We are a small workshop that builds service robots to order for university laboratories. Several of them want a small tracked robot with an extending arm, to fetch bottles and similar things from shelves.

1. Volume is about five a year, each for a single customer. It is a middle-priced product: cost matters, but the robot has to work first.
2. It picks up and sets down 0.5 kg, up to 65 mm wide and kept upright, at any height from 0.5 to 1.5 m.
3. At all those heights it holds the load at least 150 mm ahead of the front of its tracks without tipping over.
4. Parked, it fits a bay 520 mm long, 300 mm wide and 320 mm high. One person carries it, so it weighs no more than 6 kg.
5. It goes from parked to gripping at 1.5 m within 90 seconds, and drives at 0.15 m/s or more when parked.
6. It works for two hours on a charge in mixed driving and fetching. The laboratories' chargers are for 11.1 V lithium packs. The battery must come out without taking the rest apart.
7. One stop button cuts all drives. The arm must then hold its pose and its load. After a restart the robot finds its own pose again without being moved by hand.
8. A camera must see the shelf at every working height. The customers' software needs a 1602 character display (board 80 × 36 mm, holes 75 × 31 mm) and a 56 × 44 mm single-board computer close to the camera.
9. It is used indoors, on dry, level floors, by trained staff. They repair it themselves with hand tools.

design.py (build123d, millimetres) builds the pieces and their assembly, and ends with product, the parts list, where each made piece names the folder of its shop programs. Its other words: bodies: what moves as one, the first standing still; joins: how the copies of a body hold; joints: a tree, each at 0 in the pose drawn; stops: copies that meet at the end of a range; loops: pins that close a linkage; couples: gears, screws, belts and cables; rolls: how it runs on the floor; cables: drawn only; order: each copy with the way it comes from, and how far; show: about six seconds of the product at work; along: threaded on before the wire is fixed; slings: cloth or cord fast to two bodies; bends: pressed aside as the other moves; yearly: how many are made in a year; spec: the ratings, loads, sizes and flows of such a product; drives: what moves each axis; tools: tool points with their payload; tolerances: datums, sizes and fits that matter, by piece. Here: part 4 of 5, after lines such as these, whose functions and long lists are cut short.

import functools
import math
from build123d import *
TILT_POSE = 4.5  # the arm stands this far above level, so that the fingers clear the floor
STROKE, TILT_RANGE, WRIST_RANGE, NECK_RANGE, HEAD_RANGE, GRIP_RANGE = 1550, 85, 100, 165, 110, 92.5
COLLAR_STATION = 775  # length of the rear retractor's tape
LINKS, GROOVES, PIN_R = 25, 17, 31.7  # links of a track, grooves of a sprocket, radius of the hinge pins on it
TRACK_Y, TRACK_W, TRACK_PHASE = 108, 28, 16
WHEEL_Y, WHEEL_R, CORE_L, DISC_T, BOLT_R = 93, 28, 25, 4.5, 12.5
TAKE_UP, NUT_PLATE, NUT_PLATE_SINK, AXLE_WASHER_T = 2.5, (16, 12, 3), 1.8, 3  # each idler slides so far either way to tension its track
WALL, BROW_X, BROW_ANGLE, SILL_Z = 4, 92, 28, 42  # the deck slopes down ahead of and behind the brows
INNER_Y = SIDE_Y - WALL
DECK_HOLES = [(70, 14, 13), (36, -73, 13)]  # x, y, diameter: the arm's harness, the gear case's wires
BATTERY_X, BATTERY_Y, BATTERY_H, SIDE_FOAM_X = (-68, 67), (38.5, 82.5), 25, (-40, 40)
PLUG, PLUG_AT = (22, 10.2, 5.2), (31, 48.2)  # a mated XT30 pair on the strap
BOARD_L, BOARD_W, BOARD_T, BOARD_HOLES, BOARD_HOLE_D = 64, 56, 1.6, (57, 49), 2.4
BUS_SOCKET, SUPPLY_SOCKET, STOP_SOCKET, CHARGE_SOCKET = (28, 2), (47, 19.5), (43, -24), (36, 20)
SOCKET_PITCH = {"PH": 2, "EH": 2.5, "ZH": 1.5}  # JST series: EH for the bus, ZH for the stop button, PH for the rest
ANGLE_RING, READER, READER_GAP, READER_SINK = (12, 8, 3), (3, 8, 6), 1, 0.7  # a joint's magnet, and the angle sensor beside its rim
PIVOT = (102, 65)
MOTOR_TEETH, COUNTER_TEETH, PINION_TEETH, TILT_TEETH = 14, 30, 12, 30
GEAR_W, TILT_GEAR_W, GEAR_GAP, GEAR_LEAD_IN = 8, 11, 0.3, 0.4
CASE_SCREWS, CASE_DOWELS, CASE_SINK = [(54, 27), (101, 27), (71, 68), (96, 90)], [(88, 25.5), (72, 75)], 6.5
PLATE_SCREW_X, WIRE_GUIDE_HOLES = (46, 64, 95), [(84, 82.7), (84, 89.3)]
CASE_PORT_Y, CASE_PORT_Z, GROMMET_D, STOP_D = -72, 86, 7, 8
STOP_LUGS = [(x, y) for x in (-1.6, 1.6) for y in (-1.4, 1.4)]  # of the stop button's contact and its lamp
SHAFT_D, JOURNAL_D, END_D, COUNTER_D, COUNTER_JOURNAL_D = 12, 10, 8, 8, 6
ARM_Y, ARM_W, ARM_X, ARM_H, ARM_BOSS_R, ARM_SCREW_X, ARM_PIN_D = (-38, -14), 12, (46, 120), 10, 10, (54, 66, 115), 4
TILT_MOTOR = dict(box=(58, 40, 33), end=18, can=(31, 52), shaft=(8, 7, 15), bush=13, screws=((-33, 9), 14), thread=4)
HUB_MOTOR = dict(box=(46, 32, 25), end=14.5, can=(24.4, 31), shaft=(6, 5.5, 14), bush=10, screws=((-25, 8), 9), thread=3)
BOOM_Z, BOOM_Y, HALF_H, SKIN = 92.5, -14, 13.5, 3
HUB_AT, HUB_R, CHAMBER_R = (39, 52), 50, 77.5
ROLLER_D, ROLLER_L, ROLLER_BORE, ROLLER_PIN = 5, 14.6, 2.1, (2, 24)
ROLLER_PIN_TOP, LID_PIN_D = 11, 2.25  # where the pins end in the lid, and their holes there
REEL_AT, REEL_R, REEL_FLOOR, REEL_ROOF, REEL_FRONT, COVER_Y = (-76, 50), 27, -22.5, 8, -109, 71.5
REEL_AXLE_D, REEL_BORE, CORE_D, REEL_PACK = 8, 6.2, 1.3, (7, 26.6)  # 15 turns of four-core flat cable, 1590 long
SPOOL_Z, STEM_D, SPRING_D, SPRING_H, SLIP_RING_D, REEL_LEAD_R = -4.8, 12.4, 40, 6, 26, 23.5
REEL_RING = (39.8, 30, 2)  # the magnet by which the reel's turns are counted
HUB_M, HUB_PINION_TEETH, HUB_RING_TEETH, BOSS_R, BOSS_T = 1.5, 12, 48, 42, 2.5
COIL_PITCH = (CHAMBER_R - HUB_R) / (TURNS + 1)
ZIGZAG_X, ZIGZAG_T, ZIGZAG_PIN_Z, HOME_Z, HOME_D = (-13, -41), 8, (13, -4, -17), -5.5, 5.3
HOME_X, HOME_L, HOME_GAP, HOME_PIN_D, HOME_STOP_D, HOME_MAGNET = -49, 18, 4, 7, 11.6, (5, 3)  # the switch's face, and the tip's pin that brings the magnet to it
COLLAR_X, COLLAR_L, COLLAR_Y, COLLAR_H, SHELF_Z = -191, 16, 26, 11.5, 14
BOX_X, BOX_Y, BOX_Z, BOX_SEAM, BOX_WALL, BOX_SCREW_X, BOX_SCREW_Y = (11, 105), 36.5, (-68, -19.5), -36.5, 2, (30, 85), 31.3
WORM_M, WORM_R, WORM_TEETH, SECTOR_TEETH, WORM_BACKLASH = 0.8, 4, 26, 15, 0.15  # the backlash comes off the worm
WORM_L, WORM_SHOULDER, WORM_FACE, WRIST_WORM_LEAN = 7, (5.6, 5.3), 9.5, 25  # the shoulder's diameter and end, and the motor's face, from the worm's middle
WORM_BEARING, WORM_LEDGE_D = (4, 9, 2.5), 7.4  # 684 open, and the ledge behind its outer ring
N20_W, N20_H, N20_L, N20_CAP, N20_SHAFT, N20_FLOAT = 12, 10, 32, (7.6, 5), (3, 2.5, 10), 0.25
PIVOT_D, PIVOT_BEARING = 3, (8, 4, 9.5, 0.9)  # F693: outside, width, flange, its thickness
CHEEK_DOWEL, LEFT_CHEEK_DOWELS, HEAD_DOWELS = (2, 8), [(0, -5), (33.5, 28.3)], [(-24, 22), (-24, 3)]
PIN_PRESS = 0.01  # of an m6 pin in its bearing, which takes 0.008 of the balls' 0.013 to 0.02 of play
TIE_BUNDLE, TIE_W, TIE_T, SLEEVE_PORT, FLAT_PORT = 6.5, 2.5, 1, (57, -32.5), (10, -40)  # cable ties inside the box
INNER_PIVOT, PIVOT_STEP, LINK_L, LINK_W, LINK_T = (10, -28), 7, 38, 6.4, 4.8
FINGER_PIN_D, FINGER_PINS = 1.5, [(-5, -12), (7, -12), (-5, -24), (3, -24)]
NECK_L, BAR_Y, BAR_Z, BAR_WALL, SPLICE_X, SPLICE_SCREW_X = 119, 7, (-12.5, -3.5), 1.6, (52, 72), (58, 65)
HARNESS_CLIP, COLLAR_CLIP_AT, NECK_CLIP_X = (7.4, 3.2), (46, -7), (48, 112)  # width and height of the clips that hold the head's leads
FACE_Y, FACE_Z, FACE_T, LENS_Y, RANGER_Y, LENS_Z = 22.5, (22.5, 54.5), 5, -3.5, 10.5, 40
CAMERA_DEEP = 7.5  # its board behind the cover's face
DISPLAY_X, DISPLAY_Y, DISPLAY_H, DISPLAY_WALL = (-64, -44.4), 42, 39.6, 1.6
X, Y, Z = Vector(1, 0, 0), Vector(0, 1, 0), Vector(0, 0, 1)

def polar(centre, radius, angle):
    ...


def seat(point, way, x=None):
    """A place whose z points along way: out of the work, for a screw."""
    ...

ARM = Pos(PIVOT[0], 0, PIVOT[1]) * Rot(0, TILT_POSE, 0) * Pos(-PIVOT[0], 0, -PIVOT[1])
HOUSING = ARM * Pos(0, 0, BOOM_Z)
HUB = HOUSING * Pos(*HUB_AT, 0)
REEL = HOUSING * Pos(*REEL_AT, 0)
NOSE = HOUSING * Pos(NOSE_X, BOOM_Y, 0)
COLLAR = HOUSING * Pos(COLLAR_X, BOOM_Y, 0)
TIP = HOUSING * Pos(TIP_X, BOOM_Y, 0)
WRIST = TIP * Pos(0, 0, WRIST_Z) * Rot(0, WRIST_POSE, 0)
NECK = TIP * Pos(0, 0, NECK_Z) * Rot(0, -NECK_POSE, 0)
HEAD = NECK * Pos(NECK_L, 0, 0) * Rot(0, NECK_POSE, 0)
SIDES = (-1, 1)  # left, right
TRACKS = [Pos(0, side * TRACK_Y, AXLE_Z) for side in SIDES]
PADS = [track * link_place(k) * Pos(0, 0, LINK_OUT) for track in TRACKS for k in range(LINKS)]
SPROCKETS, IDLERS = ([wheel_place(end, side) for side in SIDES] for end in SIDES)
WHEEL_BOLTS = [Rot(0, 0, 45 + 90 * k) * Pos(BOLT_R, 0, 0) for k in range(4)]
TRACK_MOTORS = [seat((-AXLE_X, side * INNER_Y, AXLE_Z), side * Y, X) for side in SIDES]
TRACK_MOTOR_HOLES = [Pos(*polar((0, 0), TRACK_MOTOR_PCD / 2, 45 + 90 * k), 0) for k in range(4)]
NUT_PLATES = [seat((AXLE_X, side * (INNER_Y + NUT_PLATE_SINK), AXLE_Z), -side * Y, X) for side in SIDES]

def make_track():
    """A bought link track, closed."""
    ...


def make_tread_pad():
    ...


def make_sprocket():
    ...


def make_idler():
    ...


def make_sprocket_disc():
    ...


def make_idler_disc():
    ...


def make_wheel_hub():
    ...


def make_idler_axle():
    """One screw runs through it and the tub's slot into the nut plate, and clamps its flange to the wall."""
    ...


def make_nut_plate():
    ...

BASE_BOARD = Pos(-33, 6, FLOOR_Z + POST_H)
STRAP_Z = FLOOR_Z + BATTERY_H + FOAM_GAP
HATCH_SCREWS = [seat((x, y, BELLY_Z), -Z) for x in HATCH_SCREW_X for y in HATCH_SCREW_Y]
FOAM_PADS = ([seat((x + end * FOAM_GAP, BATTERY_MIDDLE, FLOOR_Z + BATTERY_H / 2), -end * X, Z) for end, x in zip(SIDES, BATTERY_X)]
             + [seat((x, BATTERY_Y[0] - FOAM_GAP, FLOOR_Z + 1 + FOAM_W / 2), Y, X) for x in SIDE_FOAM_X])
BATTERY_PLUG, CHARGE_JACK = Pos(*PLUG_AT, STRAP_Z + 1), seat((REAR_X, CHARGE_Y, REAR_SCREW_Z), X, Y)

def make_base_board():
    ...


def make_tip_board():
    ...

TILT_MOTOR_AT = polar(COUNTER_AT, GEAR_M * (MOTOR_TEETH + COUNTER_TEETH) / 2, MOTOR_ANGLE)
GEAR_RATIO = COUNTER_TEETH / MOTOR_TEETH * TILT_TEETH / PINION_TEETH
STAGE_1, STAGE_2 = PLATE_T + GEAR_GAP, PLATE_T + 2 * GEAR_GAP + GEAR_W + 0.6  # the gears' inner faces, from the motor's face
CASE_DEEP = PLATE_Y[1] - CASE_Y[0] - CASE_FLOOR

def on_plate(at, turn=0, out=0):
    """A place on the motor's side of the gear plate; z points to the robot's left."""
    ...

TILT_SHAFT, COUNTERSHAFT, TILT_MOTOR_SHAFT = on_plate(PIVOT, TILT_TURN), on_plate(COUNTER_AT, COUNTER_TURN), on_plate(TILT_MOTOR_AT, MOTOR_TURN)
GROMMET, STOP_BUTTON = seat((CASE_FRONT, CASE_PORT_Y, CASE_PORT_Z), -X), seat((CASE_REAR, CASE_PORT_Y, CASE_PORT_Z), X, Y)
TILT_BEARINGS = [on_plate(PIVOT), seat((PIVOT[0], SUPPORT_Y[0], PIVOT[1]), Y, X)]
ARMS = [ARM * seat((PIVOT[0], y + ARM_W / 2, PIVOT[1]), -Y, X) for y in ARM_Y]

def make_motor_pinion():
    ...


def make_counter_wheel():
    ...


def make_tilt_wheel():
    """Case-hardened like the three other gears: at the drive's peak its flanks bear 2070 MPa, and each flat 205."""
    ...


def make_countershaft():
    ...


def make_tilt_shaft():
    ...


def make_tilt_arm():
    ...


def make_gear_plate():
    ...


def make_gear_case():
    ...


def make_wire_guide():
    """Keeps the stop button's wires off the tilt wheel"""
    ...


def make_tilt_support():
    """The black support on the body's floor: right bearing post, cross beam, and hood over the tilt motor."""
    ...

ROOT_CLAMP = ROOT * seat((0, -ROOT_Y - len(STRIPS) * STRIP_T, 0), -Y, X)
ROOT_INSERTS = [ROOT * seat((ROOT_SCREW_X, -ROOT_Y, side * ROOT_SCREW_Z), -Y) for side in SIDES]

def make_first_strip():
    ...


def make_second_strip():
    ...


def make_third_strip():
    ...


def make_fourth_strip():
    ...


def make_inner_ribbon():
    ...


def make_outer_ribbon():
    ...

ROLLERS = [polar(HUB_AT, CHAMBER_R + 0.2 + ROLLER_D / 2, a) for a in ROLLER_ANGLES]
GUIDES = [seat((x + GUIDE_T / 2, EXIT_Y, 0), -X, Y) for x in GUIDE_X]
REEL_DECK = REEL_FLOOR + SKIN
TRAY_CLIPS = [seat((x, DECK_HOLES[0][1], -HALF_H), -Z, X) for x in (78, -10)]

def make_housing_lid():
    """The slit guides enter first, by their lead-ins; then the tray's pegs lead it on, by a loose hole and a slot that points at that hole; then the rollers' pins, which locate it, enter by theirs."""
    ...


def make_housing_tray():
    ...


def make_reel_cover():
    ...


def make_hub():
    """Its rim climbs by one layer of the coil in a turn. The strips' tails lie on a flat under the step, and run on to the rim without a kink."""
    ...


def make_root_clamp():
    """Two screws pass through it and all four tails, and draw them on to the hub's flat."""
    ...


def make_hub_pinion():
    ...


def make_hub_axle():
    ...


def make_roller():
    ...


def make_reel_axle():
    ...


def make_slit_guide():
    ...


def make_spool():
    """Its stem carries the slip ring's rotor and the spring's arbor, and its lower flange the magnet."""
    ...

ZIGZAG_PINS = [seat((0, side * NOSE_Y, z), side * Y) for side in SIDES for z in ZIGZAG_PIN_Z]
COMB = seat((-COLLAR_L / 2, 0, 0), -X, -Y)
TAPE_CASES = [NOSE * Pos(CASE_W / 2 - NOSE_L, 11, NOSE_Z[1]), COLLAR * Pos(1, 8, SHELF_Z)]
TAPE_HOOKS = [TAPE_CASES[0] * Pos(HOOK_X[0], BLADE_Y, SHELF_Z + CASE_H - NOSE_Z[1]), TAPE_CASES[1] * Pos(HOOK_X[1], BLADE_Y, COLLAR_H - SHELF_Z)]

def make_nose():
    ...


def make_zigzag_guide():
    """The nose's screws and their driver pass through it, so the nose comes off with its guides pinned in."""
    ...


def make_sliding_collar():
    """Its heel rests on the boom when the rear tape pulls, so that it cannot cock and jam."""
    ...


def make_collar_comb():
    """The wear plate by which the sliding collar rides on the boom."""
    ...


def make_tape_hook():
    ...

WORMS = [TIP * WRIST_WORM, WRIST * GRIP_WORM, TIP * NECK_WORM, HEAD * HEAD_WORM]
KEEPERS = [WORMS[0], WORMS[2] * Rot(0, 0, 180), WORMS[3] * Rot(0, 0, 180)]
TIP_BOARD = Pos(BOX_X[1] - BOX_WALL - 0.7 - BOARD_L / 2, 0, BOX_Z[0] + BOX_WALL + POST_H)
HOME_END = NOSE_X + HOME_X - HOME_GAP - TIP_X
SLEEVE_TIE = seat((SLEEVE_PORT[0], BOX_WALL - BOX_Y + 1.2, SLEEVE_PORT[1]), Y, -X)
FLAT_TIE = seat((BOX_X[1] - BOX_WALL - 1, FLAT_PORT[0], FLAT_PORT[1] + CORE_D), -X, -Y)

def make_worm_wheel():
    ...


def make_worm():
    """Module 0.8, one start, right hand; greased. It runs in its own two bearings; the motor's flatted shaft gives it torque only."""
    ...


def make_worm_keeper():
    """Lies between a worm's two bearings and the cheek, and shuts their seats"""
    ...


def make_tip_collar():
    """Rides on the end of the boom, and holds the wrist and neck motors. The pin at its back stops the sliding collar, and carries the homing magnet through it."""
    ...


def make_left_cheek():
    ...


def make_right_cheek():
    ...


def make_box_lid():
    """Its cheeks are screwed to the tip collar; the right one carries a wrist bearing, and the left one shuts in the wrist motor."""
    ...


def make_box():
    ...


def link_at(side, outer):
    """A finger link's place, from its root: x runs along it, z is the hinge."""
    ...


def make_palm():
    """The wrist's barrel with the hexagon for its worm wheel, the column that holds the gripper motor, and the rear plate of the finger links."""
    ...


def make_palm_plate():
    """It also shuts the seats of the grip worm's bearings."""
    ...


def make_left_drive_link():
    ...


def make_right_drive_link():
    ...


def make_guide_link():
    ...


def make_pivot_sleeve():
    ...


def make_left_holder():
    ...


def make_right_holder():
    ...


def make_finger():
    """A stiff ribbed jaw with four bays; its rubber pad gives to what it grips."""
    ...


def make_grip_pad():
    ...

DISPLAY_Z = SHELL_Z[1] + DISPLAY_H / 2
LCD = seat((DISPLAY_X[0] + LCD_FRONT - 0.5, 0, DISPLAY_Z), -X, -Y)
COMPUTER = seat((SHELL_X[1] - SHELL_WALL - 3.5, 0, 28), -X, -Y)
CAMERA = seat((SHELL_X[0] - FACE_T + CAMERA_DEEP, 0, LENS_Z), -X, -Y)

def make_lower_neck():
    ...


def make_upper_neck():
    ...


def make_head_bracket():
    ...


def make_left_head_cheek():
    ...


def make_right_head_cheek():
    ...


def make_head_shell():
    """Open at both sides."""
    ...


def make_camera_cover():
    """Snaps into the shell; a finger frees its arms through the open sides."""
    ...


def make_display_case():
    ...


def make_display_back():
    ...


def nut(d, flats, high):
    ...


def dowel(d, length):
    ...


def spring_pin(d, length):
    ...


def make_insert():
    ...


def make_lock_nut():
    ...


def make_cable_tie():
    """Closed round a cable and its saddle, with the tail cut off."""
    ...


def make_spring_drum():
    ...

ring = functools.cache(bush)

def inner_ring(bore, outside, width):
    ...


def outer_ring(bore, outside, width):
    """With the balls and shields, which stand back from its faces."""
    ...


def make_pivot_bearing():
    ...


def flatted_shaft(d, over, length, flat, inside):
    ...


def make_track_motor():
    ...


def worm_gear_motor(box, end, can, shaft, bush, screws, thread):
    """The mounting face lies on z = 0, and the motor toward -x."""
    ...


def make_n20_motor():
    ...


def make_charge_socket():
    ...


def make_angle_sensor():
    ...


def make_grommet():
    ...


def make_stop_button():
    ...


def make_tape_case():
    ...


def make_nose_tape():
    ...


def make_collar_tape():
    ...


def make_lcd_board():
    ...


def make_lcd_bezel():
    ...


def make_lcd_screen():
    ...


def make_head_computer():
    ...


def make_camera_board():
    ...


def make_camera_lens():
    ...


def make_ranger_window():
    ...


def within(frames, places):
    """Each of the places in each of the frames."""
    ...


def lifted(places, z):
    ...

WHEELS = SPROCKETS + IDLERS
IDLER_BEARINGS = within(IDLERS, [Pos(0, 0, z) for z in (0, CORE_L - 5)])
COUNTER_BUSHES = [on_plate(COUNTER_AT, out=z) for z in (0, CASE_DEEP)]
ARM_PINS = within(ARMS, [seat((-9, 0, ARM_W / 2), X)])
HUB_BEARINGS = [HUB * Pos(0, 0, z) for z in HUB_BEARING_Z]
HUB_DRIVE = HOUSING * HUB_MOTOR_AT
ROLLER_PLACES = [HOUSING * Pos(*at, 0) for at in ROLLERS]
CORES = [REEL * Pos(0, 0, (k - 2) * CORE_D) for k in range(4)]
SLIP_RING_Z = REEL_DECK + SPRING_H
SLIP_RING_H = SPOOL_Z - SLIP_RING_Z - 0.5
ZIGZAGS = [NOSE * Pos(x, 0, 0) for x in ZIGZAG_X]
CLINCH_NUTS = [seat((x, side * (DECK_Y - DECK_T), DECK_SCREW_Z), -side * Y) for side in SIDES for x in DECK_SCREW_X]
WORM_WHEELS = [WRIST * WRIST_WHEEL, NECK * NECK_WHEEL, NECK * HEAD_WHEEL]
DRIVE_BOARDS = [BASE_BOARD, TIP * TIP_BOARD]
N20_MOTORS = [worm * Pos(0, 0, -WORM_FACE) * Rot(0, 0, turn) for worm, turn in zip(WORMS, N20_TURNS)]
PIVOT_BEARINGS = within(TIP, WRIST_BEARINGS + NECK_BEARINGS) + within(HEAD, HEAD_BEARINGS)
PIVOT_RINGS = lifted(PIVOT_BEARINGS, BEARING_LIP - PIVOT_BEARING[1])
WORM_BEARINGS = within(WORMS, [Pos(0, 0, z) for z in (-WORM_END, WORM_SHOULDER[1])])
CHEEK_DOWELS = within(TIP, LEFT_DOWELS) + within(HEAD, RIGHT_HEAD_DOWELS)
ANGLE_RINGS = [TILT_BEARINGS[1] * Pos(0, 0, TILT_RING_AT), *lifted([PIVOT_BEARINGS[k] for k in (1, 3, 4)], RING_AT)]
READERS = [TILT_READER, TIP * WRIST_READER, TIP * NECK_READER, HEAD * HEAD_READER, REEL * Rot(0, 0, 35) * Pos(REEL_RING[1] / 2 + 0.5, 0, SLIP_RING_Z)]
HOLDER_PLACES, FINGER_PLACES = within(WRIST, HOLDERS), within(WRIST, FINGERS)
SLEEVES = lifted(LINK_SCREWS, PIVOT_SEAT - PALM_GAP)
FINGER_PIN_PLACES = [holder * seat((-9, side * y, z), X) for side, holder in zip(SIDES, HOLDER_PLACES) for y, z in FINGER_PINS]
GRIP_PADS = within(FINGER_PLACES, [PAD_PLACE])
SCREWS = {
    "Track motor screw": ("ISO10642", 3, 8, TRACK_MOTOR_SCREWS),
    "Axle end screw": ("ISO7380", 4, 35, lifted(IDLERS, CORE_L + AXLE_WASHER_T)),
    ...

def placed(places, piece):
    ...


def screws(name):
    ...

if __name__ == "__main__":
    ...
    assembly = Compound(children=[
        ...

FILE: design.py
        CHARGE_JACK * make_charge_socket(),  # Charge socket-1
        CHARGE_JACK * Pos(0, 0, -WALL - 4) * nut(8, 13, 4),  # Charge socket nut-1
        BASE_BOARD * make_base_board(),  # Base board-1
        *placed(TRACK_MOTORS, make_track_motor()),  # Track motor
        *placed(lifted(SPROCKETS, INNER_Y - WHEEL_Y), flatted_shaft(6, 5.5, 16, 12, 8)),  # Track motor shaft
        *placed(SPROCKETS, make_wheel_hub()),  # Wheel hub
        *placed(SPROCKETS, make_sprocket()),  # Sprocket
        *placed(lifted(SPROCKETS, CORE_L), make_sprocket_disc()),  # Sprocket disc
        *placed(IDLERS, make_idler_axle()),  # Idler axle
        *placed(NUT_PLATES, make_nut_plate()),  # Nut plate
        *placed(IDLERS, make_idler()),  # Idler
        *placed(lifted(IDLERS, CORE_L), make_idler_disc()),  # Idler disc
        *placed(IDLER_BEARINGS, inner_ring(8, 16, 5)),  # Idler bearing inner ring
        *placed(IDLER_BEARINGS, outer_ring(8, 16, 5)),  # Idler bearing outer ring
        *placed(lifted(IDLERS, CORE_L), ring(9, 4.3, AXLE_WASHER_T)),  # Axle washer
        *placed(lifted(within(WHEELS, WHEEL_BOLTS), CORE_L + DISC_T - 2.4), nut(3, 5.5, 2.4)),  # Wheel nut
        *placed(TRACKS, make_track()),  # Track
        *placed(PADS, make_tread_pad()),  # Tread pad
        Location() * make_tilt_support(),  # Tilt support-1
        Location() * make_gear_plate(),  # Gear plate-1
        Location() * make_gear_case(),  # Gear case-1
        on_plate(TILT_MOTOR_AT) * worm_gear_motor(**TILT_MOTOR),  # Tilt motor-1
        TILT_MOTOR_SHAFT * flatted_shaft(*TILT_MOTOR["shaft"], 10, 12),  # Tilt motor shaft-1
        TILT_MOTOR_SHAFT * Pos(0, 0, STAGE_1) * make_motor_pinion(),  # Motor pinion-1
        COUNTERSHAFT * make_countershaft(),  # Countershaft-1
        COUNTERSHAFT * Pos(0, 0, STAGE_1 + GEAR_W) * Rot(0, 180, 0) * make_counter_wheel(),  # Counter wheel-1
        *placed(COUNTER_BUSHES, ring(8, 6, 6)),  # Countershaft bush
        TILT_SHAFT * make_tilt_shaft(),  # Tilt shaft-1
        TILT_SHAFT * Pos(0, 0, STAGE_2) * make_tilt_wheel(),  # Tilt wheel-1
        on_plate(PIVOT, out=CASE_DEEP) * ring(10, 8, 6),  # Tilt shaft bush-1
        *placed(TILT_BEARINGS, inner_ring(10, 19, 5)),  # Tilt bearing inner ring
        *placed(TILT_BEARINGS, outer_ring(10, 19, 5)),  # Tilt bearing outer ring
        *placed([on_plate(at, out=1) for at in CASE_DOWELS], dowel(3, 10)),  # Gear case dowel
        Location() * make_wire_guide(),  # Wire guide-1
        *placed(READERS, make_angle_sensor()),  # Angle sensor
        *placed(ANGLE_RINGS, ring(*ANGLE_RING)),  # Joint magnet
        GROMMET * make_grommet(),  # Grommet-1
        STOP_BUTTON * make_stop_button(),  # Stop button-1
        *placed(ARMS, make_tilt_arm()),  # Tilt arm
        *placed(ARM_PINS, dowel(ARM_PIN_D, 18)),  # Arm pin
        HOUSING * make_housing_tray(),  # Housing tray-1
        HOUSING * make_housing_lid(),  # Housing lid-1
        HUB * make_hub(),  # Hub-1
        HUB * make_hub_axle(),  # Hub axle-1
        *placed(HUB_BEARINGS, inner_ring(6, 13, 5)),  # Hub bearing inner ring
        *placed(HUB_BEARINGS, outer_ring(6, 13, 5)),  # Hub bearing outer ring
        HUB_DRIVE * worm_gear_motor(**HUB_MOTOR),  # Hub motor-1

        HUB_DRIVE * flatted_shaft(*HUB_MOTOR["shaft"], 10, 12),  # Hub motor shaft-1
        HUB_DRIVE * Pos(0, 0, 5.5) * make_hub_pinion(),  # Hub pinion-1
        HUB * ROOT_CLAMP * make_root_clamp(),  # Root clamp-1
        *placed(within(HUB, ROOT_INSERTS), make_insert()),  # Root insert
        *placed(lifted(ROLLER_PLACES, -ROLLER_L / 2), make_roller()),  # Roller
        *placed(lifted(ROLLER_PLACES, ROLLER_PIN_TOP - ROLLER_PIN[1]), dowel(*ROLLER_PIN)),  # Roller pin
        *placed(within(HOUSING, GUIDES), make_slit_guide()),  # Slit guide
        HOUSING * make_first_strip(),  # First strip-1
        HOUSING * make_second_strip(),  # Second strip-1
        HOUSING * make_third_strip(),  # Third strip-1
        HOUSING * make_fourth_strip(),  # Fourth strip-1
        HOUSING * make_inner_ribbon(),  # Inner ribbon-1
        HOUSING * make_outer_ribbon(),  # Outer ribbon-1
        REEL * Pos(0, 0, REEL_FLOOR) * make_reel_axle(),  # Reel axle-1
        REEL * make_spool(),  # Spool-1
        REEL * Pos(0, 0, SPOOL_Z - REEL_RING[2]) * ring(*REEL_RING),  # Reel magnet-1
        REEL * Pos(0, 0, REEL_DECK) * make_spring_drum(),  # Reel spring drum-1
        REEL * Pos(0, 0, REEL_DECK + 0.3) * ring(16, STEM_D + 0.1, SPRING_H - 0.3),  # Reel spring arbor-1
        REEL * Pos(0, 0, SLIP_RING_Z) * ring(SLIP_RING_D, 18.1, SLIP_RING_H),  # Slip ring stator-1
        REEL * Pos(0, 0, SLIP_RING_Z + 0.5) * ring(18, STEM_D + 0.1, SLIP_RING_H),  # Slip ring rotor-1
        CORES[0] * ring(2 * REEL_PACK[1], 2 * REEL_PACK[0], CORE_D),  # Blue core-1
        CORES[1] * ring(2 * REEL_PACK[1], 2 * REEL_PACK[0], CORE_D),  # Green core-1
        CORES[2] * ring(2 * REEL_PACK[1], 2 * REEL_PACK[0], CORE_D),  # Red core-1
        CORES[3] * ring(2 * REEL_PACK[1], 2 * REEL_PACK[0], CORE_D),  # White core-1
        REEL * seat((0, 0, REEL_FLOOR), -Z) * make_lock_nut(),  # Reel nut-1
        HOUSING * make_reel_cover(),  # Reel cover-1
        NOSE * make_nose(),  # Nose-1
        *placed(ZIGZAGS, make_zigzag_guide()),  # Zigzag guide
        *placed(lifted(within(ZIGZAGS, ZIGZAG_PINS), -10.8), spring_pin(2, 10)),  # Zigzag pin
        NOSE * seat((HOME_X, 0, HOME_Z), X) * dowel(5, HOME_L),  # Home sensor-1
        COLLAR * make_sliding_collar(),  # Sliding collar-1
        COLLAR * COMB * make_collar_comb(),  # Collar comb-1
        TIP * seat((HOME_END, 0, HOME_Z), -X) * dowel(*HOME_MAGNET),  # Home magnet-1
        TAPE_CASES[0] * make_tape_case(),  # Retractor-1
        TAPE_CASES[1] * make_tape_case(),  # Collar retractor-1
        TAPE_CASES[0] * make_nose_tape(),  # Nose tape-1
        TAPE_CASES[1] * make_collar_tape(),  # Collar tape-1
        *placed(TAPE_HOOKS, make_tape_hook()),  # Tape hook
        TIP * make_tip_collar(),  # Tip collar-1
        TIP * make_left_cheek(),  # Left cheek-1
        TIP * make_right_cheek(),  # Right cheek-1
        TIP * make_box_lid(),  # Box lid-1
        TIP * make_box(),  # Box-1
        TIP * TIP_BOARD * make_tip_board(),  # Tip board-1
        *placed(within(TIP, [SLEEVE_TIE, FLAT_TIE]), make_cable_tie()),  # Cable tie
        *placed(N20_MOTORS, make_n20_motor()),  # Micro motor
        *placed(lifted(WORMS, -WORM_FACE), flatted_shaft(*N20_SHAFT, 9, 3.5)),  # Micro motor shaft
        *placed(WORMS, make_worm()),  # Worm
        *placed(WORM_BEARINGS, inner_ring(*WORM_BEARING)),  # Worm bearing inner ring
        *placed(WORM_BEARINGS, outer_ring(*WORM_BEARING)),  # Worm bearing outer ring
        *placed(KEEPERS, make_worm_keeper()),  # Worm keeper
        *placed(WORM_WHEELS, make_worm_wheel()),  # Worm wheel
        *placed(lifted(CHEEK_DOWELS, -CHEEK_DOWEL[1]), dowel(*CHEEK_DOWEL)),  # Cheek dowel
        *placed(PIVOT_BEARINGS, make_pivot_bearing()),  # Pivot bearing outer ring
        *placed(PIVOT_RINGS, inner_ring(PIVOT_D - PIN_PRESS, *PIVOT_BEARING[:2])),  # Pivot bearing inner ring
        *placed(PIVOT_RINGS[:2], dowel(PIVOT_D, 14)),  # Wrist pin
        PIVOT_RINGS[2] * Pos(0, 0, 0.6) * dowel(PIVOT_D, 50),  # Neck pin-1
        PIVOT_RINGS[4] * Pos(0, 0, 0.6) * dowel(PIVOT_D, 40),  # Head pin-1
        WRIST * make_palm(),  # Palm-1
        WRIST * make_palm_plate(),  # Palm plate-1
        WRIST * link_at(-1, 0) * make_left_drive_link(),  # Left drive link-1
        WRIST * link_at(1, 0) * make_right_drive_link(),  # Right drive link-1
        *placed([WRIST * link_at(side, 1) for side in SIDES], make_guide_link()),  # Guide link
        *placed(SLEEVES, make_pivot_sleeve()),  # Pivot sleeve
        HOLDER_PLACES[0] * make_left_holder(),  # Left holder-1
        HOLDER_PLACES[1] * make_right_holder(),  # Right holder-1
        *placed(FINGER_PLACES, make_finger()),  # Finger
        *placed(FINGER_PIN_PLACES, spring_pin(FINGER_PIN_D, 18)),  # Finger pin
        *placed(GRIP_PADS, make_grip_pad()),  # Grip pad
        NECK * make_lower_neck(),  # Lower neck-1
        NECK * make_upper_neck(),  # Upper neck-1
        HEAD * make_head_bracket(),  # Head bracket-1
        HEAD * make_left_head_cheek(),  # Left head cheek-1
        HEAD * make_right_head_cheek(),  # Right head cheek-1
        HEAD * make_head_shell(),  # Head shell-1
        HEAD * COMPUTER * make_head_computer(),  # Head computer-1
        HEAD * make_camera_cover(),  # Camera cover-1
        HEAD * CAMERA * make_camera_board(),  # Camera-1
        HEAD * CAMERA * Pos(-LENS_Y, 0, CAMERA_DEEP - 1.5) * make_camera_lens(),  # Camera lens-1
        HEAD * CAMERA * Pos(-RANGER_Y, 0, CAMERA_DEEP - 0.8) * make_ranger_window(),  # Ranger window-1
        HEAD * make_display_case(),  # Display case-1
        HEAD * make_display_back(),  # Display back-1
        HEAD * LCD * make_lcd_board(),  # Display board-1
        HEAD * LCD * make_lcd_bezel(),  # Display bezel-1
        HEAD * LCD * make_lcd_screen(),  # Display screen-1
        *screws("Track motor screw"),  # Track motor screw
        *screws("Axle end screw"),  # Axle end screw
        *screws("Wheel bolt"),  # Wheel bolt
        *screws("Wheel centre screw"),  # Wheel centre screw
        *screws("Wheel set screw"),  # Wheel set screw
        *screws("Deck screw"),  # Deck screw
        *screws("Hatch screw"),  # Hatch screw
        *screws("Strap screw"),  # Strap screw
        *screws("Board screw"),  # Board screw
        *screws("Support screw"),  # Support screw
        *screws("Gear plate screw"),  # Gear plate screw
        *screws("Gear plate rear screw"),  # Gear plate rear screw
        *screws("Tilt motor screw"),  # Tilt motor screw
        *screws("Gear case screw"),  # Gear case screw
        *screws("Wire guide screw"),  # Wire guide screw
        *screws("Arm screw"),  # Arm screw
        *screws("Hub axle screw"),  # Hub axle screw
        *screws("Hub motor screw"),  # Hub motor screw
        *screws("Root screw"),  # Root screw
        *screws("Lid screw"),  # Lid screw
        *screws("Lobe screw"),  # Lobe screw
        *screws("Block screw"),  # Block screw
        *screws("Reel bolt"),  # Reel bolt
        *screws("Reel cover screw"),  # Reel cover screw
        *screws("Nose screw"),  # Nose screw
        *screws("Comb screw"),  # Comb screw
        *screws("Strip screw"),  # Strip screw
        *screws("Cheek screw"),  # Cheek screw
        *screws("Box screw"),  # Box screw
        *screws("Palm screw"),  # Palm screw
        *screws("Link screw"),  # Link screw
        *screws("Splice screw"),  # Splice screw
        *screws("Head cheek screw"),  # Head cheek screw
        *screws("Shell screw"),  # Shell screw
        *screws("Tab screw"),  # Tab screw
        *screws("Computer screw"),  # Computer screw
        *screws("Camera screw"),  # Camera screw
        *screws("Display screw"),  # Display screw
        *screws("Display foot screw"),  # Display foot screw
    ])


# ================================================================ product
CREAM, WHITE, BLACK, GREY, ORANGE, BLUE = (f"{colour} plastic" for colour in ("#e6dfc2", "#f1efea", "#1b1b1d", "#3d3e41", "#d9782a", "#16359c"))
MADE = {  # material, finish: pieces
    ("PA12", GREY): ["Chassis", "Battery hatch", "Guide link"],
    ("PA12", "#8e8f8c plastic"): ["Tape hook"],
    ("PA12", BLACK): ["Battery strap", "Tilt support", "Wire guide", "Worm keeper", "Sliding collar", "Tip collar", "Left cheek", "Right cheek", "Palm", "Palm plate", "Lower neck", "Upper neck",
                      "Head bracket", "Left head cheek", "Right head cheek"],
    ("PA12", CREAM): ["Sprocket disc", "Idler disc", "Housing tray", "Housing lid", "Hub", "Box lid", "Box", "Left holder", "Right holder", "Head shell", "Camera cover",
                      "Display case", "Display back"],
    ("PA12", WHITE): ["Nose", "Zigzag guide", "Reel cover", "Spool"],
    ("PA12", ORANGE): ["Sprocket", "Idler"],
    ("PA12", BLUE): ["Finger"],
    ("steel DC01", "black paint"): ["Deck"],
    ("aluminium 6061-T6", "aluminium"): ["Wheel hub", "Reel axle"],
    ("aluminium 6061-T6", "#56585b anodised aluminium"): ["Gear plate", "Gear case"],
    ("aluminium 6061-T6", "black anodised aluminium"): ["Tilt arm"],
    ("free-cutting steel 11SMnPb30", "blackened steel"): ["Idler axle", "Hub axle"],
    ("free-cutting steel 11SMnPb30", "steel"): ["Hub pinion", "Worm"],
    ("case-hardening steel 16MnCr5", "steel"): ["Motor pinion", "Counter wheel", "Countershaft", "Tilt wheel"],
    ("alloy steel 42CrMo4", "blackened steel"): ["Tilt shaft"],
    ("mild steel S235", "zinc steel"): ["Root clamp", "Nut plate"],
    ("phosphor bronze", "#38383a oxidised bronze"): ["Worm wheel", "Left drive link", "Right drive link"],
    ("brass C360", "brass"): ["Pivot sleeve"],
    ("acetal (POM)", WHITE): ["Roller", "Slit guide"],
    ("acetal (POM)", BLACK): ["Collar comb"],
    ("rubber", "#ecebe4 rubber"): ["Tread pad"],
    ("rubber", "black rubber"): ["Grip pad"],
    ("FR4", "green plastic"): ["Base board", "Tip board"],
}
STRIP_NAMES = ["First strip", "Second strip", "Third strip", "Fourth strip"]
CORE_NAMES = {"Blue core": "#1f4f9c", "Green core": "#23664a", "Red core": "#a3202a", "White core": "#f0f0ec"}


def spot(place, *offset):
    return [round(v, 3) for v in (place * Pos(*offset or (0, 0, 0))).position]


def way(place, direction=Z):
    return [round(v, 5) for v in (place * Pos(direction)).position - place.position]


def copies(name, *numbers):
    """Names of copies; of a set of screws, all."""
    return [f"{name}-{k}" for k in numbers or range(1, len(SCREWS[name][3]) + 1)]


def first(*names):
    return [f"{name}-1" for name in names]


def share(name, count, k):
    """The k-th run of count copies, from k = 0."""
    return copies(name, *range(count * k + 1, count * (k + 1) + 1))


def tapped(places, d, pitch, start, end):
    return [{"male": False, "d": d, "pitch": pitch, "from": spot(place, 0, 0, -start), "to": spot(place, 0, 0, -end)} for place in places]


def unit(bought, **parts):
    """The parts of one bought unit: finish, grams, and further entries."""
    return {name.replace("_", " "): {"bought": bought, "finish": finish, "grams": grams, **(more[0] if more else {})} for name, (finish, grams, *more) in parts.items()}


def bearing(name, size):
    return {f"{name} bearing {ring} ring": {"bought": f"BEARING {size}"} for ring in ("inner", "outer")}


def gearbox_threads(motor, pitch):
    return {"threads": tapped([Pos(x, side * motor["screws"][1], 0) for x in motor["screws"][0] for side in SIDES], motor["thread"], pitch, 0, motor["thread"] + 2)}


def standard(kind, d, length, _):
    return {"bought": f"{kind} {'M' * (kind != 'TAPPING')}{d}x{length}"}


PIECES = {
    **{name: {"folder": name.lower().replace(" ", "_"), "material": material, "finish": finish} for (material, finish), names in MADE.items() for name in names},
    **{name: {"folder": name.lower().replace(" ", "_"), "material": "spring steel", "finish": "blackened steel", "flexible": True, "set": True} for name in STRIP_NAMES},
    **{name: standard(*entry) for name, entry in SCREWS.items()},
    **bearing("Idler", 688), **bearing("Tilt", 6800), **bearing("Hub", 686),
    **unit("flanged ball bearing F693ZZ 3 x 8 x 4, radial play MC5", Pivot_bearing_outer_ring=("steel", 0.7), Pivot_bearing_inner_ring=("steel", 0.25)),
    **unit("deep-groove ball bearing 684, open, 4 x 9 x 2.5", Worm_bearing_outer_ring=("steel", 0.45), Worm_bearing_inner_ring=("steel", 0.2)),
    **unit("planetary gear motor 28 mm, 12 V, 60 rpm, 0.6 N m, 0.7 A, with Hall encoder",
           Track_motor=("steel", 175, {"threads": tapped(TRACK_MOTOR_HOLES, 3, 0.5, 0, 5)}), Track_motor_shaft=("steel", 6)),
    **unit("self-locking worm gear motor 58 x 40, 12 V, 10 rpm, 3.5 N m, 1.2 A, with Hall encoder",
           Tilt_motor=("zinc", 390, gearbox_threads(TILT_MOTOR, 0.7)), Tilt_motor_shaft=("steel", 10)),
    **unit("self-locking worm gear motor 46 x 32, 12 V, 10 rpm, 1 N m, 0.3 A, with Hall encoder",
           Hub_motor=("zinc", 147, gearbox_threads(HUB_MOTOR, 0.5)), Hub_motor_shaft=("steel", 6)),
    **unit("micro metal gear motor N20, 380:1, 12 V, 70 rpm, 0.085 N m, 0.17 A, with Hall encoder", Micro_motor=("brass", 11), Micro_motor_shaft=("steel", 0.7)),
    **unit("power spring cassette 40 x 6, 20 turns, 0.04 N m", Reel_spring_drum=(CREAM, 22), Reel_spring_arbor=("steel", 3)),
    **unit("through-bore slip ring 26 x 9, 4 ways, 2 A", Slip_ring_stator=(BLACK, 8), Slip_ring_rotor=("brass", 4)),
    **unit("flat cable, 4 cores of 0.2 mm2, 1.9 m, as wound", **{name: (f"{colour} plastic", 5, {"material": "copper"}) for name, colour in CORE_NAMES.items()}),
    **unit("character display 1602 with I2C backpack, 5 V 0.15 W", Display_board=("green plastic", 22), Display_bezel=(BLACK, 5), Display_screen=("#1016e8 plastic", 9)),
    **unit("camera and time-of-flight ranger module, 3.3 V 0.5 W", Camera=(BLACK, 6), Camera_lens=("#2a1c3c plastic", 0.2), Ranger_window=("#6a5c66 plastic", 0.1)),
    "Head computer": {"bought": "single-board computer 56 x 44 with Wi-Fi, 5 V 2 W", "finish": "#1c2a22 plastic", "grams": 24},
    "Battery": {"bought": "lithium polymer battery 3S, 11.1 V 5000 mAh, with protection and balancing board and thermistor", "finish": "#20242c plastic", "grams": 380},
    "Stop button": {"bought": "latching push switch with lamp, M8 x 0.75 bush, 12 V 1 A", "finish": WHITE, "grams": 6,
                    "threads": [{"male": True, "d": STOP_D, "pitch": 0.75, "from": [0, 0, 0], "to": [0, 0, -4.5]}]},
    "Angle sensor": {"bought": "absolute magnetic angle sensor for use beside the shaft, I2C with programmable address, 3.3 to 5 V, potted 8 x 6 x 3", "finish": BLACK, "grams": 0.4},
    **{name: {"bought": "ring magnet {} x {} x {}, magnetised across, neodymium".format(*size), "material": "neodymium magnet", "finish": finish, "grams": grams}
       for name, size, finish, grams in (("Joint magnet", ANGLE_RING, "black paint", 1.4), ("Reel magnet", REEL_RING, "nickel", 8))},
    "Battery plug": {"bought": "XT30 plug and socket, mated, 15 A", "finish": "#e8bd12 plastic", "grams": 2},
    "Charge socket": {"bought": "JACK 5.5x2.1", "finish": BLACK}, "Charge socket nut": {"bought": "ISO4035 M8x1"},
    "Home sensor": {"bought": "Hall switch 5 x 18, 5 V", "finish": BLACK, "grams": 1},
    "Home magnet": {"bought": "MAGNET 5x3"}, "Deck nut": {"bought": "CLINCH M3"}, "Hatch insert": {"bought": "INSERT M3x4"}, "Root insert": {"bought": "INSERT M3x4"},
    **{name: {"bought": "self-adhesive foam tape 12 x 3", "material": "foam", "finish": "black rubber", "grams": grams} for name, grams in (("Battery foam", 0.2), ("Foam pad", 0.1))},
    "Cable tie": {"bought": "cable tie 2.5 x 100, nylon, 80 N", "material": "PA6", "finish": BLACK, "grams": 0.3, "flexible": True},
    "Grommet": {"bought": "sleeved grommet for a 7 mm hole", "material": "rubber", "finish": "black rubber", "grams": 0.6},
    "Deck grommet": {"bought": "slit grommet for a 13 mm hole in 1.5 mm sheet", "material": "rubber", "finish": "black rubber", "grams": 0.4},
    "Track": {"bought": f"link track, {LINKS} links, {TRACK_W} wide, with steel pins", "material": "PA6", "finish": BLACK, "grams": 85},
    "Inner ribbon": {"bought": "polypropylene ribbon 23 x 0.45, woven on the inner pair", "material": "webbing", "finish": "#b8283c fabric", "grams": 45, "flexible": True},
    "Outer ribbon": {"bought": "polypropylene ribbon 23 x 0.45, woven on the outer pair", "material": "webbing", "finish": "#b8283c fabric", "grams": 45, "flexible": True},
    **{name: {"bought": f"pocket tape measure 30 mm, {rating}", "material": "ABS", "finish": "#e8bd12 plastic", "grams": 9}
       for name, rating in {"Retractor": f"spring return 0.8 N, tape cut to {COLLAR_STATION}", "Collar retractor": "spring return 2 N, 0.9 m"}.items()},
    "Nose tape": {"bought": "cloth tape 6 mm of the rear tape measure", "material": "fabric", "finish": "#8b8f94 fabric", "grams": 1.5},
    "Collar tape": {"bought": "cloth tape 6 mm of the front tape measure", "material": "fabric", "finish": "#8b8f94 fabric", "grams": 1.5},
    "Countershaft bush": {"bought": "wrapped composite bush 6 x 8 x 6", "material": "steel", "finish": "bronze", "grams": 1},
    "Tilt shaft bush": {"bought": "wrapped composite bush 8 x 10 x 6", "material": "steel", "finish": "bronze", "grams": 1.3},
    "Axle washer": {"bought": f"spacer 9 x 4.3 x {AXLE_WASHER_T}", "material": "steel", "finish": "blackened steel", "grams": 1.2},
    "Wheel nut": {"bought": "ISO4032 M3", "finish": "blackened steel"}, "Reel nut": {"bought": "ISO7040 M6"},
    **{name: {"bought": f"ISO2338 {size}"} for name, size in {"Gear case dowel": "3x10", "Arm pin": "4x18", "Roller pin": "2x24", "Cheek dowel": "2x8", "Wrist pin": "3x14", "Neck pin": "3x50", "Head pin": "3x40"}.items()},
    **{name: {"bought": f"slotted spring pin ISO 8752, {size}", "material": "spring steel", "finish": "steel", "grams": 0.16} for name, size in {"Zigzag pin": "2 x 10", "Finger pin": "1.5 x 18"}.items()},
}
for name, finish in {"Reel bolt": "copper", "Box screw": "blackened steel", "Axle end screw": "blackened steel", "Deck screw": "blackened steel", "Lid screw": "blackened steel",
                     "Lobe screw": "blackened steel", "Block screw": "blackened steel", "Tab screw": "blackened steel", "Cheek dowel": "blackened steel"}.items():
    PIECES[name]["finish"] = finish

HANDS, TIP_AXES = ("left", "right"), ("wrist", "grip", "neck", "head")
BODIES = {"base": first("Chassis")}
for k, hand in enumerate(HANDS):
    BODIES[f"{hand} sprocket"] = [f"{name}-{k + 1}" for name in ("Track motor shaft", "Wheel hub", "Sprocket", "Sprocket disc", "Wheel centre screw", "Wheel set screw")] + share("Wheel bolt", 4, k) + share("Wheel nut", 4, k)
    BODIES[f"{hand} idler"] = [f"Idler-{k + 1}", f"Idler disc-{k + 1}"] + share("Idler bearing outer ring", 2, k) + share("Wheel bolt", 4, k + 2) + share("Wheel nut", 4, k + 2)
    BODIES[f"{hand} drive link"], BODIES[f"{hand} guide link"] = first(f"{hand.title()} drive link"), copies("Guide link", k + 1)
    BODIES[f"{hand} finger"] = [f"{hand.title()} holder-1", f"Finger-{k + 1}", f"Grip pad-{k + 1}"] + share("Finger pin", 4, k) + share("Link screw", 2, k + 2) + share("Pivot sleeve", 2, k + 2)
for k, axis in enumerate(TIP_AXES):
    BODIES[f"{axis} worm"] = [f"{name}-{k + 1}" for name in ("Worm", "Micro motor shaft")] + share("Worm bearing inner ring", 2, k)
BODIES.update({
    "tilt rotor": first("Tilt motor shaft", "Motor pinion"),
    "countershaft": first("Countershaft", "Counter wheel"),
    "arm": first("Housing tray", "Housing lid", "Tilt shaft", "Tilt wheel", "Joint magnet", "Hub axle", "Hub motor", *STRIP_NAMES, "Inner ribbon", "Outer ribbon", "Reel axle", "Reel spring drum", "Slip ring stator",
                 "Reel nut", "Reel cover", "Nose", "Home sensor", "Retractor", "Nose tape") + ["Angle sensor-5"]
    + [copy for name, count in {"Tilt arm": 2, "Arm pin": 2, "Tilt bearing inner ring": 2, "Hub bearing inner ring": 2, "Roller": len(ROLLERS), "Roller pin": len(ROLLERS), "Slit guide": 3,
                                "Zigzag guide": 2, "Zigzag pin": 12}.items() for copy in share(name, count, 0)]
    + [copy for name in ("Arm screw", "Hub axle screw", "Hub motor screw", "Lid screw", "Lobe screw", "Block screw", "Reel bolt", "Reel cover screw", "Nose screw") for copy in copies(name)],
    "hub": first("Hub", "Root clamp") + copies("Root screw") + copies("Root insert", 1, 2) + copies("Hub bearing outer ring", 1, 2),
    "hub rotor": first("Hub motor shaft", "Hub pinion"),
    "reel": first("Spool", "Reel magnet", "Reel spring arbor", "Slip ring rotor", *CORE_NAMES),
    "collar": first("Sliding collar", "Collar comb", "Collar retractor", "Tape hook", "Collar tape") + copies("Comb screw"),
    "tip": first("Tip collar", "Left cheek", "Right cheek", "Box lid", "Box", "Tip board", "Home magnet") + ["Tape hook-2"] + copies("Cable tie", 1, 2) + copies("Micro motor", 1, 3) + share("Pivot bearing outer ring", 4, 0)
    + copies("Worm bearing outer ring", 1, 2, 5, 6) + copies("Worm keeper", 1, 2) + copies("Cheek dowel", 1, 2) + copies("Angle sensor", 2, 3)
    + share("Board screw", 4, 1) + copies("Strip screw") + copies("Cheek screw") + copies("Box screw"),
    "palm": first("Palm", "Palm plate", "Worm wheel") + ["Micro motor-2", "Joint magnet-2"] + copies("Worm bearing outer ring", 3, 4) + copies("Palm screw") + copies("Wrist pin", 1, 2)
    + copies("Pivot bearing inner ring", 1, 2) + share("Link screw", 4, 0) + share("Pivot sleeve", 4, 0),
    "neck": first("Lower neck", "Upper neck", "Neck pin", "Head pin") + copies("Worm wheel", 2, 3) + copies("Joint magnet", 3, 4) + copies("Splice screw") + copies("Pivot bearing inner ring", 3, 4, 5, 6),
    "head": first("Head bracket", "Left head cheek", "Right head cheek", "Head shell", "Head computer", "Camera cover", "Camera", "Camera lens", "Ranger window", "Display case", "Display back",
                  "Display board", "Display bezel", "Display screen") + ["Micro motor-4", "Worm keeper-3", "Angle sensor-4"]
    + copies("Pivot bearing outer ring", 5, 6) + copies("Worm bearing outer ring", 7, 8) + copies("Cheek dowel", 3, 4)
    + [copy for name in ("Head cheek screw", "Shell screw", "Tab screw", "Computer screw", "Camera screw", "Display screw", "Display foot screw") for copy in copies(name)],
})


def joined(how, holder, held):
    return [[copy, holder, how] for copy in held]


# Gears, worms and worm wheels drive by their flats and hexagons; the "glue" on them is retaining compound, which only keeps them in place
JOINS = [
    *joined("press", "Deck-1", share("Deck nut", len(CLINCH_NUTS), 0)), *joined("press", "Chassis-1", share("Hatch insert", len(HATCH_SCREWS), 0)), ["Battery foam-1", "Battery strap-1", "glue"],
    *joined("glue", "Battery hatch-1", share("Foam pad", len(FOAM_PADS), 0)), ["Battery plug-1", "Battery strap-1", "snap"],
    *[join for k in range(2) for join in (
        *joined("glue", f"Track-{k + 1}", share("Tread pad", LINKS, k)), *joined("press", f"Idler-{k + 1}", share("Idler bearing outer ring", 2, k)),
        *joined("press", f"Idler axle-{k + 1}", share("Idler bearing inner ring", 2, k)), *joined("press", f"Tilt arm-{k + 1}", copies("Arm pin", k + 1)),
        *joined("press", f"Zigzag guide-{k + 1}", share("Zigzag pin", 6, k)), *joined("press", f"{HANDS[k].title()} holder-1", share("Finger pin", 4, k)),
        [f"Grip pad-{k + 1}", f"Finger-{k + 1}", "glue"], [f"Wrist pin-{k + 1}", "Palm-1", "press"])],
    *joined("press", "Gear plate-1", first("Tilt bearing outer ring", "Countershaft bush") + copies("Gear case dowel", 1, 2)),
    *joined("press", "Gear case-1", first("Tilt shaft bush") + ["Countershaft bush-2"]), ["Grommet-1", "Gear case-1", "snap"], *joined("snap", "Deck-1", copies("Deck grommet", 1, 2)),
    ["Tilt bearing outer ring-2", "Tilt support-1", "press"], *joined("press", "Tilt shaft-1", copies("Tilt bearing inner ring", 1, 2)),
    ["Motor pinion-1", "Tilt motor shaft-1", "glue"], ["Counter wheel-1", "Countershaft-1", "glue"], ["Tilt wheel-1", "Tilt shaft-1", "glue"], ["Hub pinion-1", "Hub motor shaft-1", "glue"],
    *joined("press", "Hub-1", copies("Hub bearing outer ring", 1, 2)), *joined("press", "Hub axle-1", copies("Hub bearing inner ring", 1, 2)),
    *joined("press", "Hub-1", copies("Root insert", 1, 2)), *joined("press", "Housing tray-1", share("Roller pin", len(ROLLERS), 0)),
    ["Inner ribbon-1", "First strip-1", "glue"],  # double-sided tape for polypropylene, in place of the PTFE on this strip's hub side, holds every loop at its pitch
    ["Inner ribbon-1", "Outer ribbon-1", "sew"],  # loop to loop: the other strips slide in the loops, and the gaps between them take up the 68 by which the coil's outer pair is longer
    *joined("glue", "Spool-1", first("Slip ring rotor", "Reel spring arbor", "Reel magnet")), ["Slip ring stator-1", "Reel spring drum-1", "glue"],
    *joined("linked", "Spool-1", first(*CORE_NAMES)), ["Nose tape-1", "Retractor-1", "linked"], ["Collar tape-1", "Collar retractor-1", "linked"],
    ["Home sensor-1", "Zigzag guide-2", "glue"], ["Home magnet-1", "Tip collar-1", "glue"], ["Retractor-1", "Nose-1", "glue"], ["Collar retractor-1", "Sliding collar-1", "glue"],
    ["Tape hook-1", "Collar retractor-1", "glue"], ["Tape hook-2", "Tip collar-1", "glue"],
    *[[f"Joint magnet-{k + 1}", f"{seat_of}-1", "glue"] for k, seat_of in enumerate(("Tilt shaft", "Palm", "Lower neck", "Upper neck"))],
    *[[f"Angle sensor-{k + 1}", f"{seat_of}-1", "glue"] for k, seat_of in enumerate(("Tilt support", "Box lid", "Right cheek", "Left head cheek", "Reel spring drum"))],
    *joined("press", "Tip collar-1", copies("Cheek dowel", 1, 2)), *joined("press", "Head bracket-1", copies("Cheek dowel", 3, 4)),
    *[[f"Pivot bearing outer ring-{k + 1}", f"{cheek}-1", "press"] for k, cheek in enumerate(("Left cheek", "Box lid", "Left cheek", "Right cheek", "Left head cheek", "Right head cheek"))],
    *[[f"Pivot bearing inner ring-{k + 1}", pin, "press"] for k, pin in enumerate(("Wrist pin-1", "Wrist pin-2", "Neck pin-1", "Neck pin-1", "Head pin-1", "Head pin-1"))],
    ["Neck pin-1", "Lower neck-1", "press"], ["Head pin-1", "Upper neck-1", "press"], ["Camera cover-1", "Head shell-1", "snap"], *joined("tie", "Box lid-1", copies("Cable tie", 1, 2)),
    *[[f"Worm wheel-{k + 1}", f"{barrel}-1", "glue"] for k, barrel in enumerate(("Palm", "Lower neck", "Upper neck"))],
    *[join for k in range(len(WORMS)) for join in joined("glue", f"Worm-{k + 1}", share("Worm bearing inner ring", 2, k) + copies("Micro motor shaft", k + 1))],
]


def joint(name, on, moves, place, axis=Z, span=None, kind="hinge", **more):
    return {"name": name, "type": kind, "on": on, "moves": moves, "at": spot(place), "axis": way(place, axis), **({"range": span} if span else {}), **more}


JOINTS = [
    *[joint(f"{hand} track", "base", f"{hand} sprocket", Pos(wheel.position), -Y) for hand, wheel in zip(HANDS, SPROCKETS)],
    *[joint(f"{hand} idler", "base", f"{hand} idler", Pos(wheel.position), -Y) for hand, wheel in zip(HANDS, IDLERS)],
    joint("tilt", "base", "arm", Pos(PIVOT[0], BOOM_Y, PIVOT[1]), Y, [-TILT_POSE, TILT_RANGE - TILT_POSE]),
    joint("countershaft", "base", "countershaft", COUNTERSHAFT, -Z), joint("tilt rotor", "base", "tilt rotor", TILT_MOTOR_SHAFT, -Z),
    joint("extend", "arm", "tip", NOSE, -X, [0, STROKE], "slide"),
    # The collar has no drive. Its own retractor (2 N) holds it on the tip's stop against the rear one (0.8 N) and its weight (0.4 N), until the rear tape runs out.
    joint("collar", "tip", "collar", COLLAR, X, [0, STROKE - COLLAR_STATION], "slide", after={"extend": STROKE}),
    joint("hub", "arm", "hub", HUB), joint("hub rotor", "arm", "hub rotor", HUB_DRIVE), joint("reel", "arm", "reel", REEL),
    joint("wrist", "tip", "palm", WRIST, Y, [0, WRIST_RANGE]), joint("neck", "tip", "neck", NECK, -Y, [0, NECK_RANGE]), joint("head", "neck", "head", HEAD, Y, [0, HEAD_RANGE]),
    joint("grip", "palm", "right drive link", WRIST * link_at(1, 0), -Z, [0, GRIP_RANGE]), joint("left drive link", "palm", "left drive link", WRIST * link_at(-1, 0), -Z),
    *[joint(f"{hand} guide link", "palm", f"{hand} guide link", WRIST * link_at(side, 1), -Z) for hand, side in zip(HANDS, SIDES)],
    *[joint(f"{hand} finger", f"{hand} drive link", f"{hand} finger", holder, X) for hand, holder in zip(HANDS, HOLDER_PLACES)],
    *[joint(f"{axis} worm", on, f"{axis} worm", worm) for axis, on, worm in zip(TIP_AXES, ("tip", "palm", "tip", "head"), WORMS)],
]
LOOPS = [{"between": [f"{hand} guide link", f"{hand} finger"], "at": spot(holder, 0, side * PIVOT_STEP, PIVOT_STEP), "axis": way(holder, X)} for hand, side, holder in zip(HANDS, SIDES, HOLDER_PLACES)]

HUB_TURN = -math.degrees(2 / (HUB_R + CHAMBER_R))  # degrees a millimetre of boom, at the coil's mean radius
REEL_TURN = -math.degrees(2 / sum(REEL_PACK))


def geared(follows, drive, ratio, *between):
    return {"follows": follows, "drive": drive, "ratio": ratio, "between": between}


COUPLES = [
    *[{"follows": f"{hand} idler", "drive": f"{hand} track", "between": [f"Idler-{k + 1}", f"Sprocket-{k + 1}"], "belt": f"Track-{k + 1}"} for k, hand in enumerate(HANDS)],
    geared("countershaft", "tilt", -TILT_TEETH / PINION_TEETH, "Countershaft-1", "Tilt wheel-1"),
    geared("tilt rotor", "countershaft", -COUNTER_TEETH / MOTOR_TEETH, "Motor pinion-1", "Counter wheel-1"),
    {"follows": "hub", "drive": "extend", "ratio": HUB_TURN, "cable": True},
    geared("hub rotor", "hub", HUB_RING_TEETH / HUB_PINION_TEETH, "Hub pinion-1", "Hub-1"),
    # The tip draws the flat cable off the reel, and the reel's spring winds it back; the ratio is that of the half-full reel
    {"follows": "reel", "drive": "extend", "ratio": REEL_TURN, "cable": True},
    geared("wrist worm", "wrist", WORM_TEETH, "Worm-1", "Worm wheel-1"), geared("grip worm", "grip", SECTOR_TEETH, "Worm-2", "Right drive link-1"),
    geared("left drive link", "grip worm", 1 / SECTOR_TEETH, "Left drive link-1", "Worm-2"),
    geared("neck worm", "neck", WORM_TEETH, "Worm-3", "Worm wheel-2"), geared("head worm", "head", -WORM_TEETH, "Worm-4", "Worm wheel-3"),
]


def drive(name, motor, k, rated, peak, rpm, ratio=1.0, efficiency=1.0, brake=True):
    """From the gear motor's rated torque, its torque at the bridge's current limit (N m), and its speed."""
    return {"joint": name, "by": [f"{motor}-{k}", f"{motor} shaft-{k}"], "rated": round(rated * ratio * efficiency, 2), "peak": round(peak * ratio * efficiency, 2),
            "speed": round(6 * rpm / ratio, 1), "brake": brake}


HUB_RATIO, FULL_COIL = HUB_RING_TEETH / HUB_PINION_TEETH, (CHAMBER_R - COIL_PITCH / 2) / 1000
DRIVES = [
    *[drive(f"{hand} track", "Track motor", k + 1, 0.6, 1.66, 60, brake=False) for k, hand in enumerate(HANDS)],
    drive("tilt", "Tilt motor", 1, 3.5, 5.6, 10, GEAR_RATIO, 0.9),
    {**drive("extend", "Hub motor", 1, 1, 1.75, 10, HUB_RATIO / FULL_COIL, 0.85), "speed": round(6 * 10 / HUB_RATIO / -HUB_TURN)},
    *[drive(axis, "Micro motor", k + 1, 0.085, 0.135 if axis == "grip" else 0.18, 70, SECTOR_TEETH if axis == "grip" else WORM_TEETH, 0.39) for k, axis in enumerate(TIP_AXES)],
]


def cable(d, colour, *runs):
    """A cable through runs of points: each run is a body, a frame, and its points in that frame."""
    points = [(body, Vector(spot(frame, *point))) for body, frame, *run in runs for point in run]

    def heading(k):
        spans = list(zip(points[max(k - 1, 0):k + 1], points[max(k, 1):k + 2]))
        if any((a[0], b[0]) == ("arm", "tip") for a, b in spans):
            return Vector(way(HOUSING, -X))
        return sum(((b[1] - a[1]).normalized() for a, b in spans), Vector()).normalized()

    return {"d": d, "finish": f"{colour} plastic", "through": [[body, list(point), [round(v, 4) for v in heading(k)]] for k, (body, point) in enumerate(points)]}


def plugged(k, socket, shift=0, rise=14):
    """The run that rises from a socket of the base's (0) or the tip's (1) board."""
    return ("base", "tip")[k], DRIVE_BOARDS[k], (socket[0], socket[1] + shift, BOARD_T), (socket[0], socket[1] + shift, rise)


def backward(body, frame, *points):
    return body, frame, *points[::-1]


def to_gear_case(dy, dz):
    """Across the tub, up through the deck, and in a loop to the grommet."""
    (x, y, _), z = DECK_HOLES[1], CASE_PORT_Z + dz
    return "base", Location(), (-30, -6 + dy, 50 + dz), (-52 - dy, -26, 50 + dz), (-46 - dy, -58, 48 + dz), (-10, -68 + dy, 42), (24, -71 + dy, 42), (x - dz, y + dy, 52), (x - dz, y + dy, 62), (x + 7 - dz, y + dy, z - 4), (57, CASE_PORT_Y + dy, z), (73, CASE_PORT_Y + dy, z)


def stop_wire(k):
    """One of the stop button's wires; it is threaded through the grommet and the wire guide before it is soldered to its lug."""
    dy, dz = (0.7 * v for v in STOP_LUGS[k])
    return [plugged(0, (STOP_SOCKET[0] + SOCKET_PITCH["ZH"] * (k - 1.5), STOP_SOCKET[1])), to_gear_case(dy, dz),
            ("base", Location(), (WIRE_GUIDE_HOLES[0][0], CASE_PORT_Y + dy, CASE_PORT_Z + dz / 2 - 0.4), (96, CASE_PORT_Y + dy, 83 + dz / 2), spot(STOP_BUTTON, *STOP_LUGS[k], -15))]


def to_arm(dy):
    """Up through the deck, round the back of the tilt shaft, and forward through the tray's clips. Raising the arm unwinds it, so it is longest as stowed."""
    x, y = DECK_HOLES[0][0], DECK_HOLES[0][1] + dy
    wrap = lambda *angles: [(u, y, v) for angle in angles for u, v in [polar(PIVOT, SHAFT_D / 2 + 3.2, angle)]]
    return [("base", Location(), (30, y, 39), (x - 13, y, 42), (x - 2.5, y, 50.5), (x + 2.5, y, 59), (x + 11, y, 62), *wrap(-100, -55, -10)), ("arm", ARM, *wrap(40, 85)),
            ("arm", HOUSING, *[(at.position.X + end, y, -HALF_H - 2.5) for at in TRAY_CLIPS for end in (4, -4)])]


def battery_lead(side):
    """From the pack to the plug on its strap, and on in a loop that lets the hatch come 50 out of the belly."""
    y, z, x = PLUG_AT[1] + 2.5 * side, STRAP_Z + 1 + PLUG[2] / 2, BATTERY_X[1]
    over = [(u, 49.6 + 1.6 * side, v) for angle in (-90, -45, 0, 45, 90) for u, v in [polar((x, z - 8.5), 8.5, angle)]]
    loop = [(*polar((-34, 37), y - 37, angle), z) for angle in (90, 135, 180, 225, 270)]
    return ([("base", Location(), *over, (x - 12, y, z), (PLUG_AT[0] + PLUG[0] / 2, y, z))],
            [("base", Location(), (PLUG_AT[0] - PLUG[0] / 2, y, z), *loop, (4, 25.5 - 2.5 * side, z)), backward(*plugged(0, SUPPLY_SOCKET, -2.5 * side, 17))])


def over_neck(lane):
    """Through the collar's clip, in a hairpin under the neck's barrel, and back through the neck's clips. The hairpin holds 106 to 122 between the clips; the neck takes 104 when right forward."""
    (x, y), z, under = COLLAR_CLIP_AT, COLLAR_H + HARNESS_CLIP[1] / 2, BAR_Z[0] - HARNESS_CLIP[1] / 2
    r = lane - y
    return [("tip", TIP, (x + 4, -r, z), (x - 2, -r, z)), ("neck", TIP, (12, -r, z + 0.5), (3, -r, z + 1), (3 - 0.7 * r, -0.7 * r, z + 1.5), (3 - r, 0, z + 2), (3 - 0.7 * r, 0.7 * r, z + 2.5), (3, r, z + 3)),
            ("neck", NECK, (24, lane + 4, under - 4), *[(at + end, lane, under) for at in NECK_CLIP_X for end in (-4, 4)])]


def flat_core(k):
    z, side = (k - 1.5) * CORE_D, (k - 1.5) * CORE_D * 0.7
    return [("reel", REEL, (0, -REEL_PACK[1], z)), ("arm", HOUSING, (-108, 24.5, z - 2), (-122 - side, 29, z * 0.7 - 12), (-134 - side, 31, z * 0.7 - 34), (-152, 22 + side, z * 0.7 - 43)),
            ("tip", TIP, (122, 13 + z, -42), *[(x, FLAT_PORT[0] + z, FLAT_PORT[1] - 0.1) for x in (111, BOX_X[1], 101, 97)], (93, 6 + z, -41)), backward(*plugged(1, BUS_SOCKET, z))]


SLEEVE_RUN = "tip", TIP, *[(SLEEVE_PORT[0], y, SLEEVE_PORT[1]) for y in (-24, -29, -34, -BOX_Y - 1)], (57, -44.5, -29.5), (58, -48.5, -21), (60, -44, -4), (63, -35, 14), (65, -22, 21), (61, -11, 17.5)
TO_SLEEVE = ("tip", TIP, (63, -14, -35), (58, -18, -32.5)), SLEEVE_RUN
HEAD_SLEEVE_RUN = "head", HEAD, (21, 10, 1), (21, 16, 21), (11, 20, 44), (-16, 22, 66), (DISPLAY_X[1] + 4, 22, DISPLAY_Z), (DISPLAY_X[1] - 3, 22, DISPLAY_Z)
TO_COMPUTER = (10, -27, 16), (-8, -33, 25), (-27, -40, 33), (-38, -37, 37.5), (-40, -27, 38)
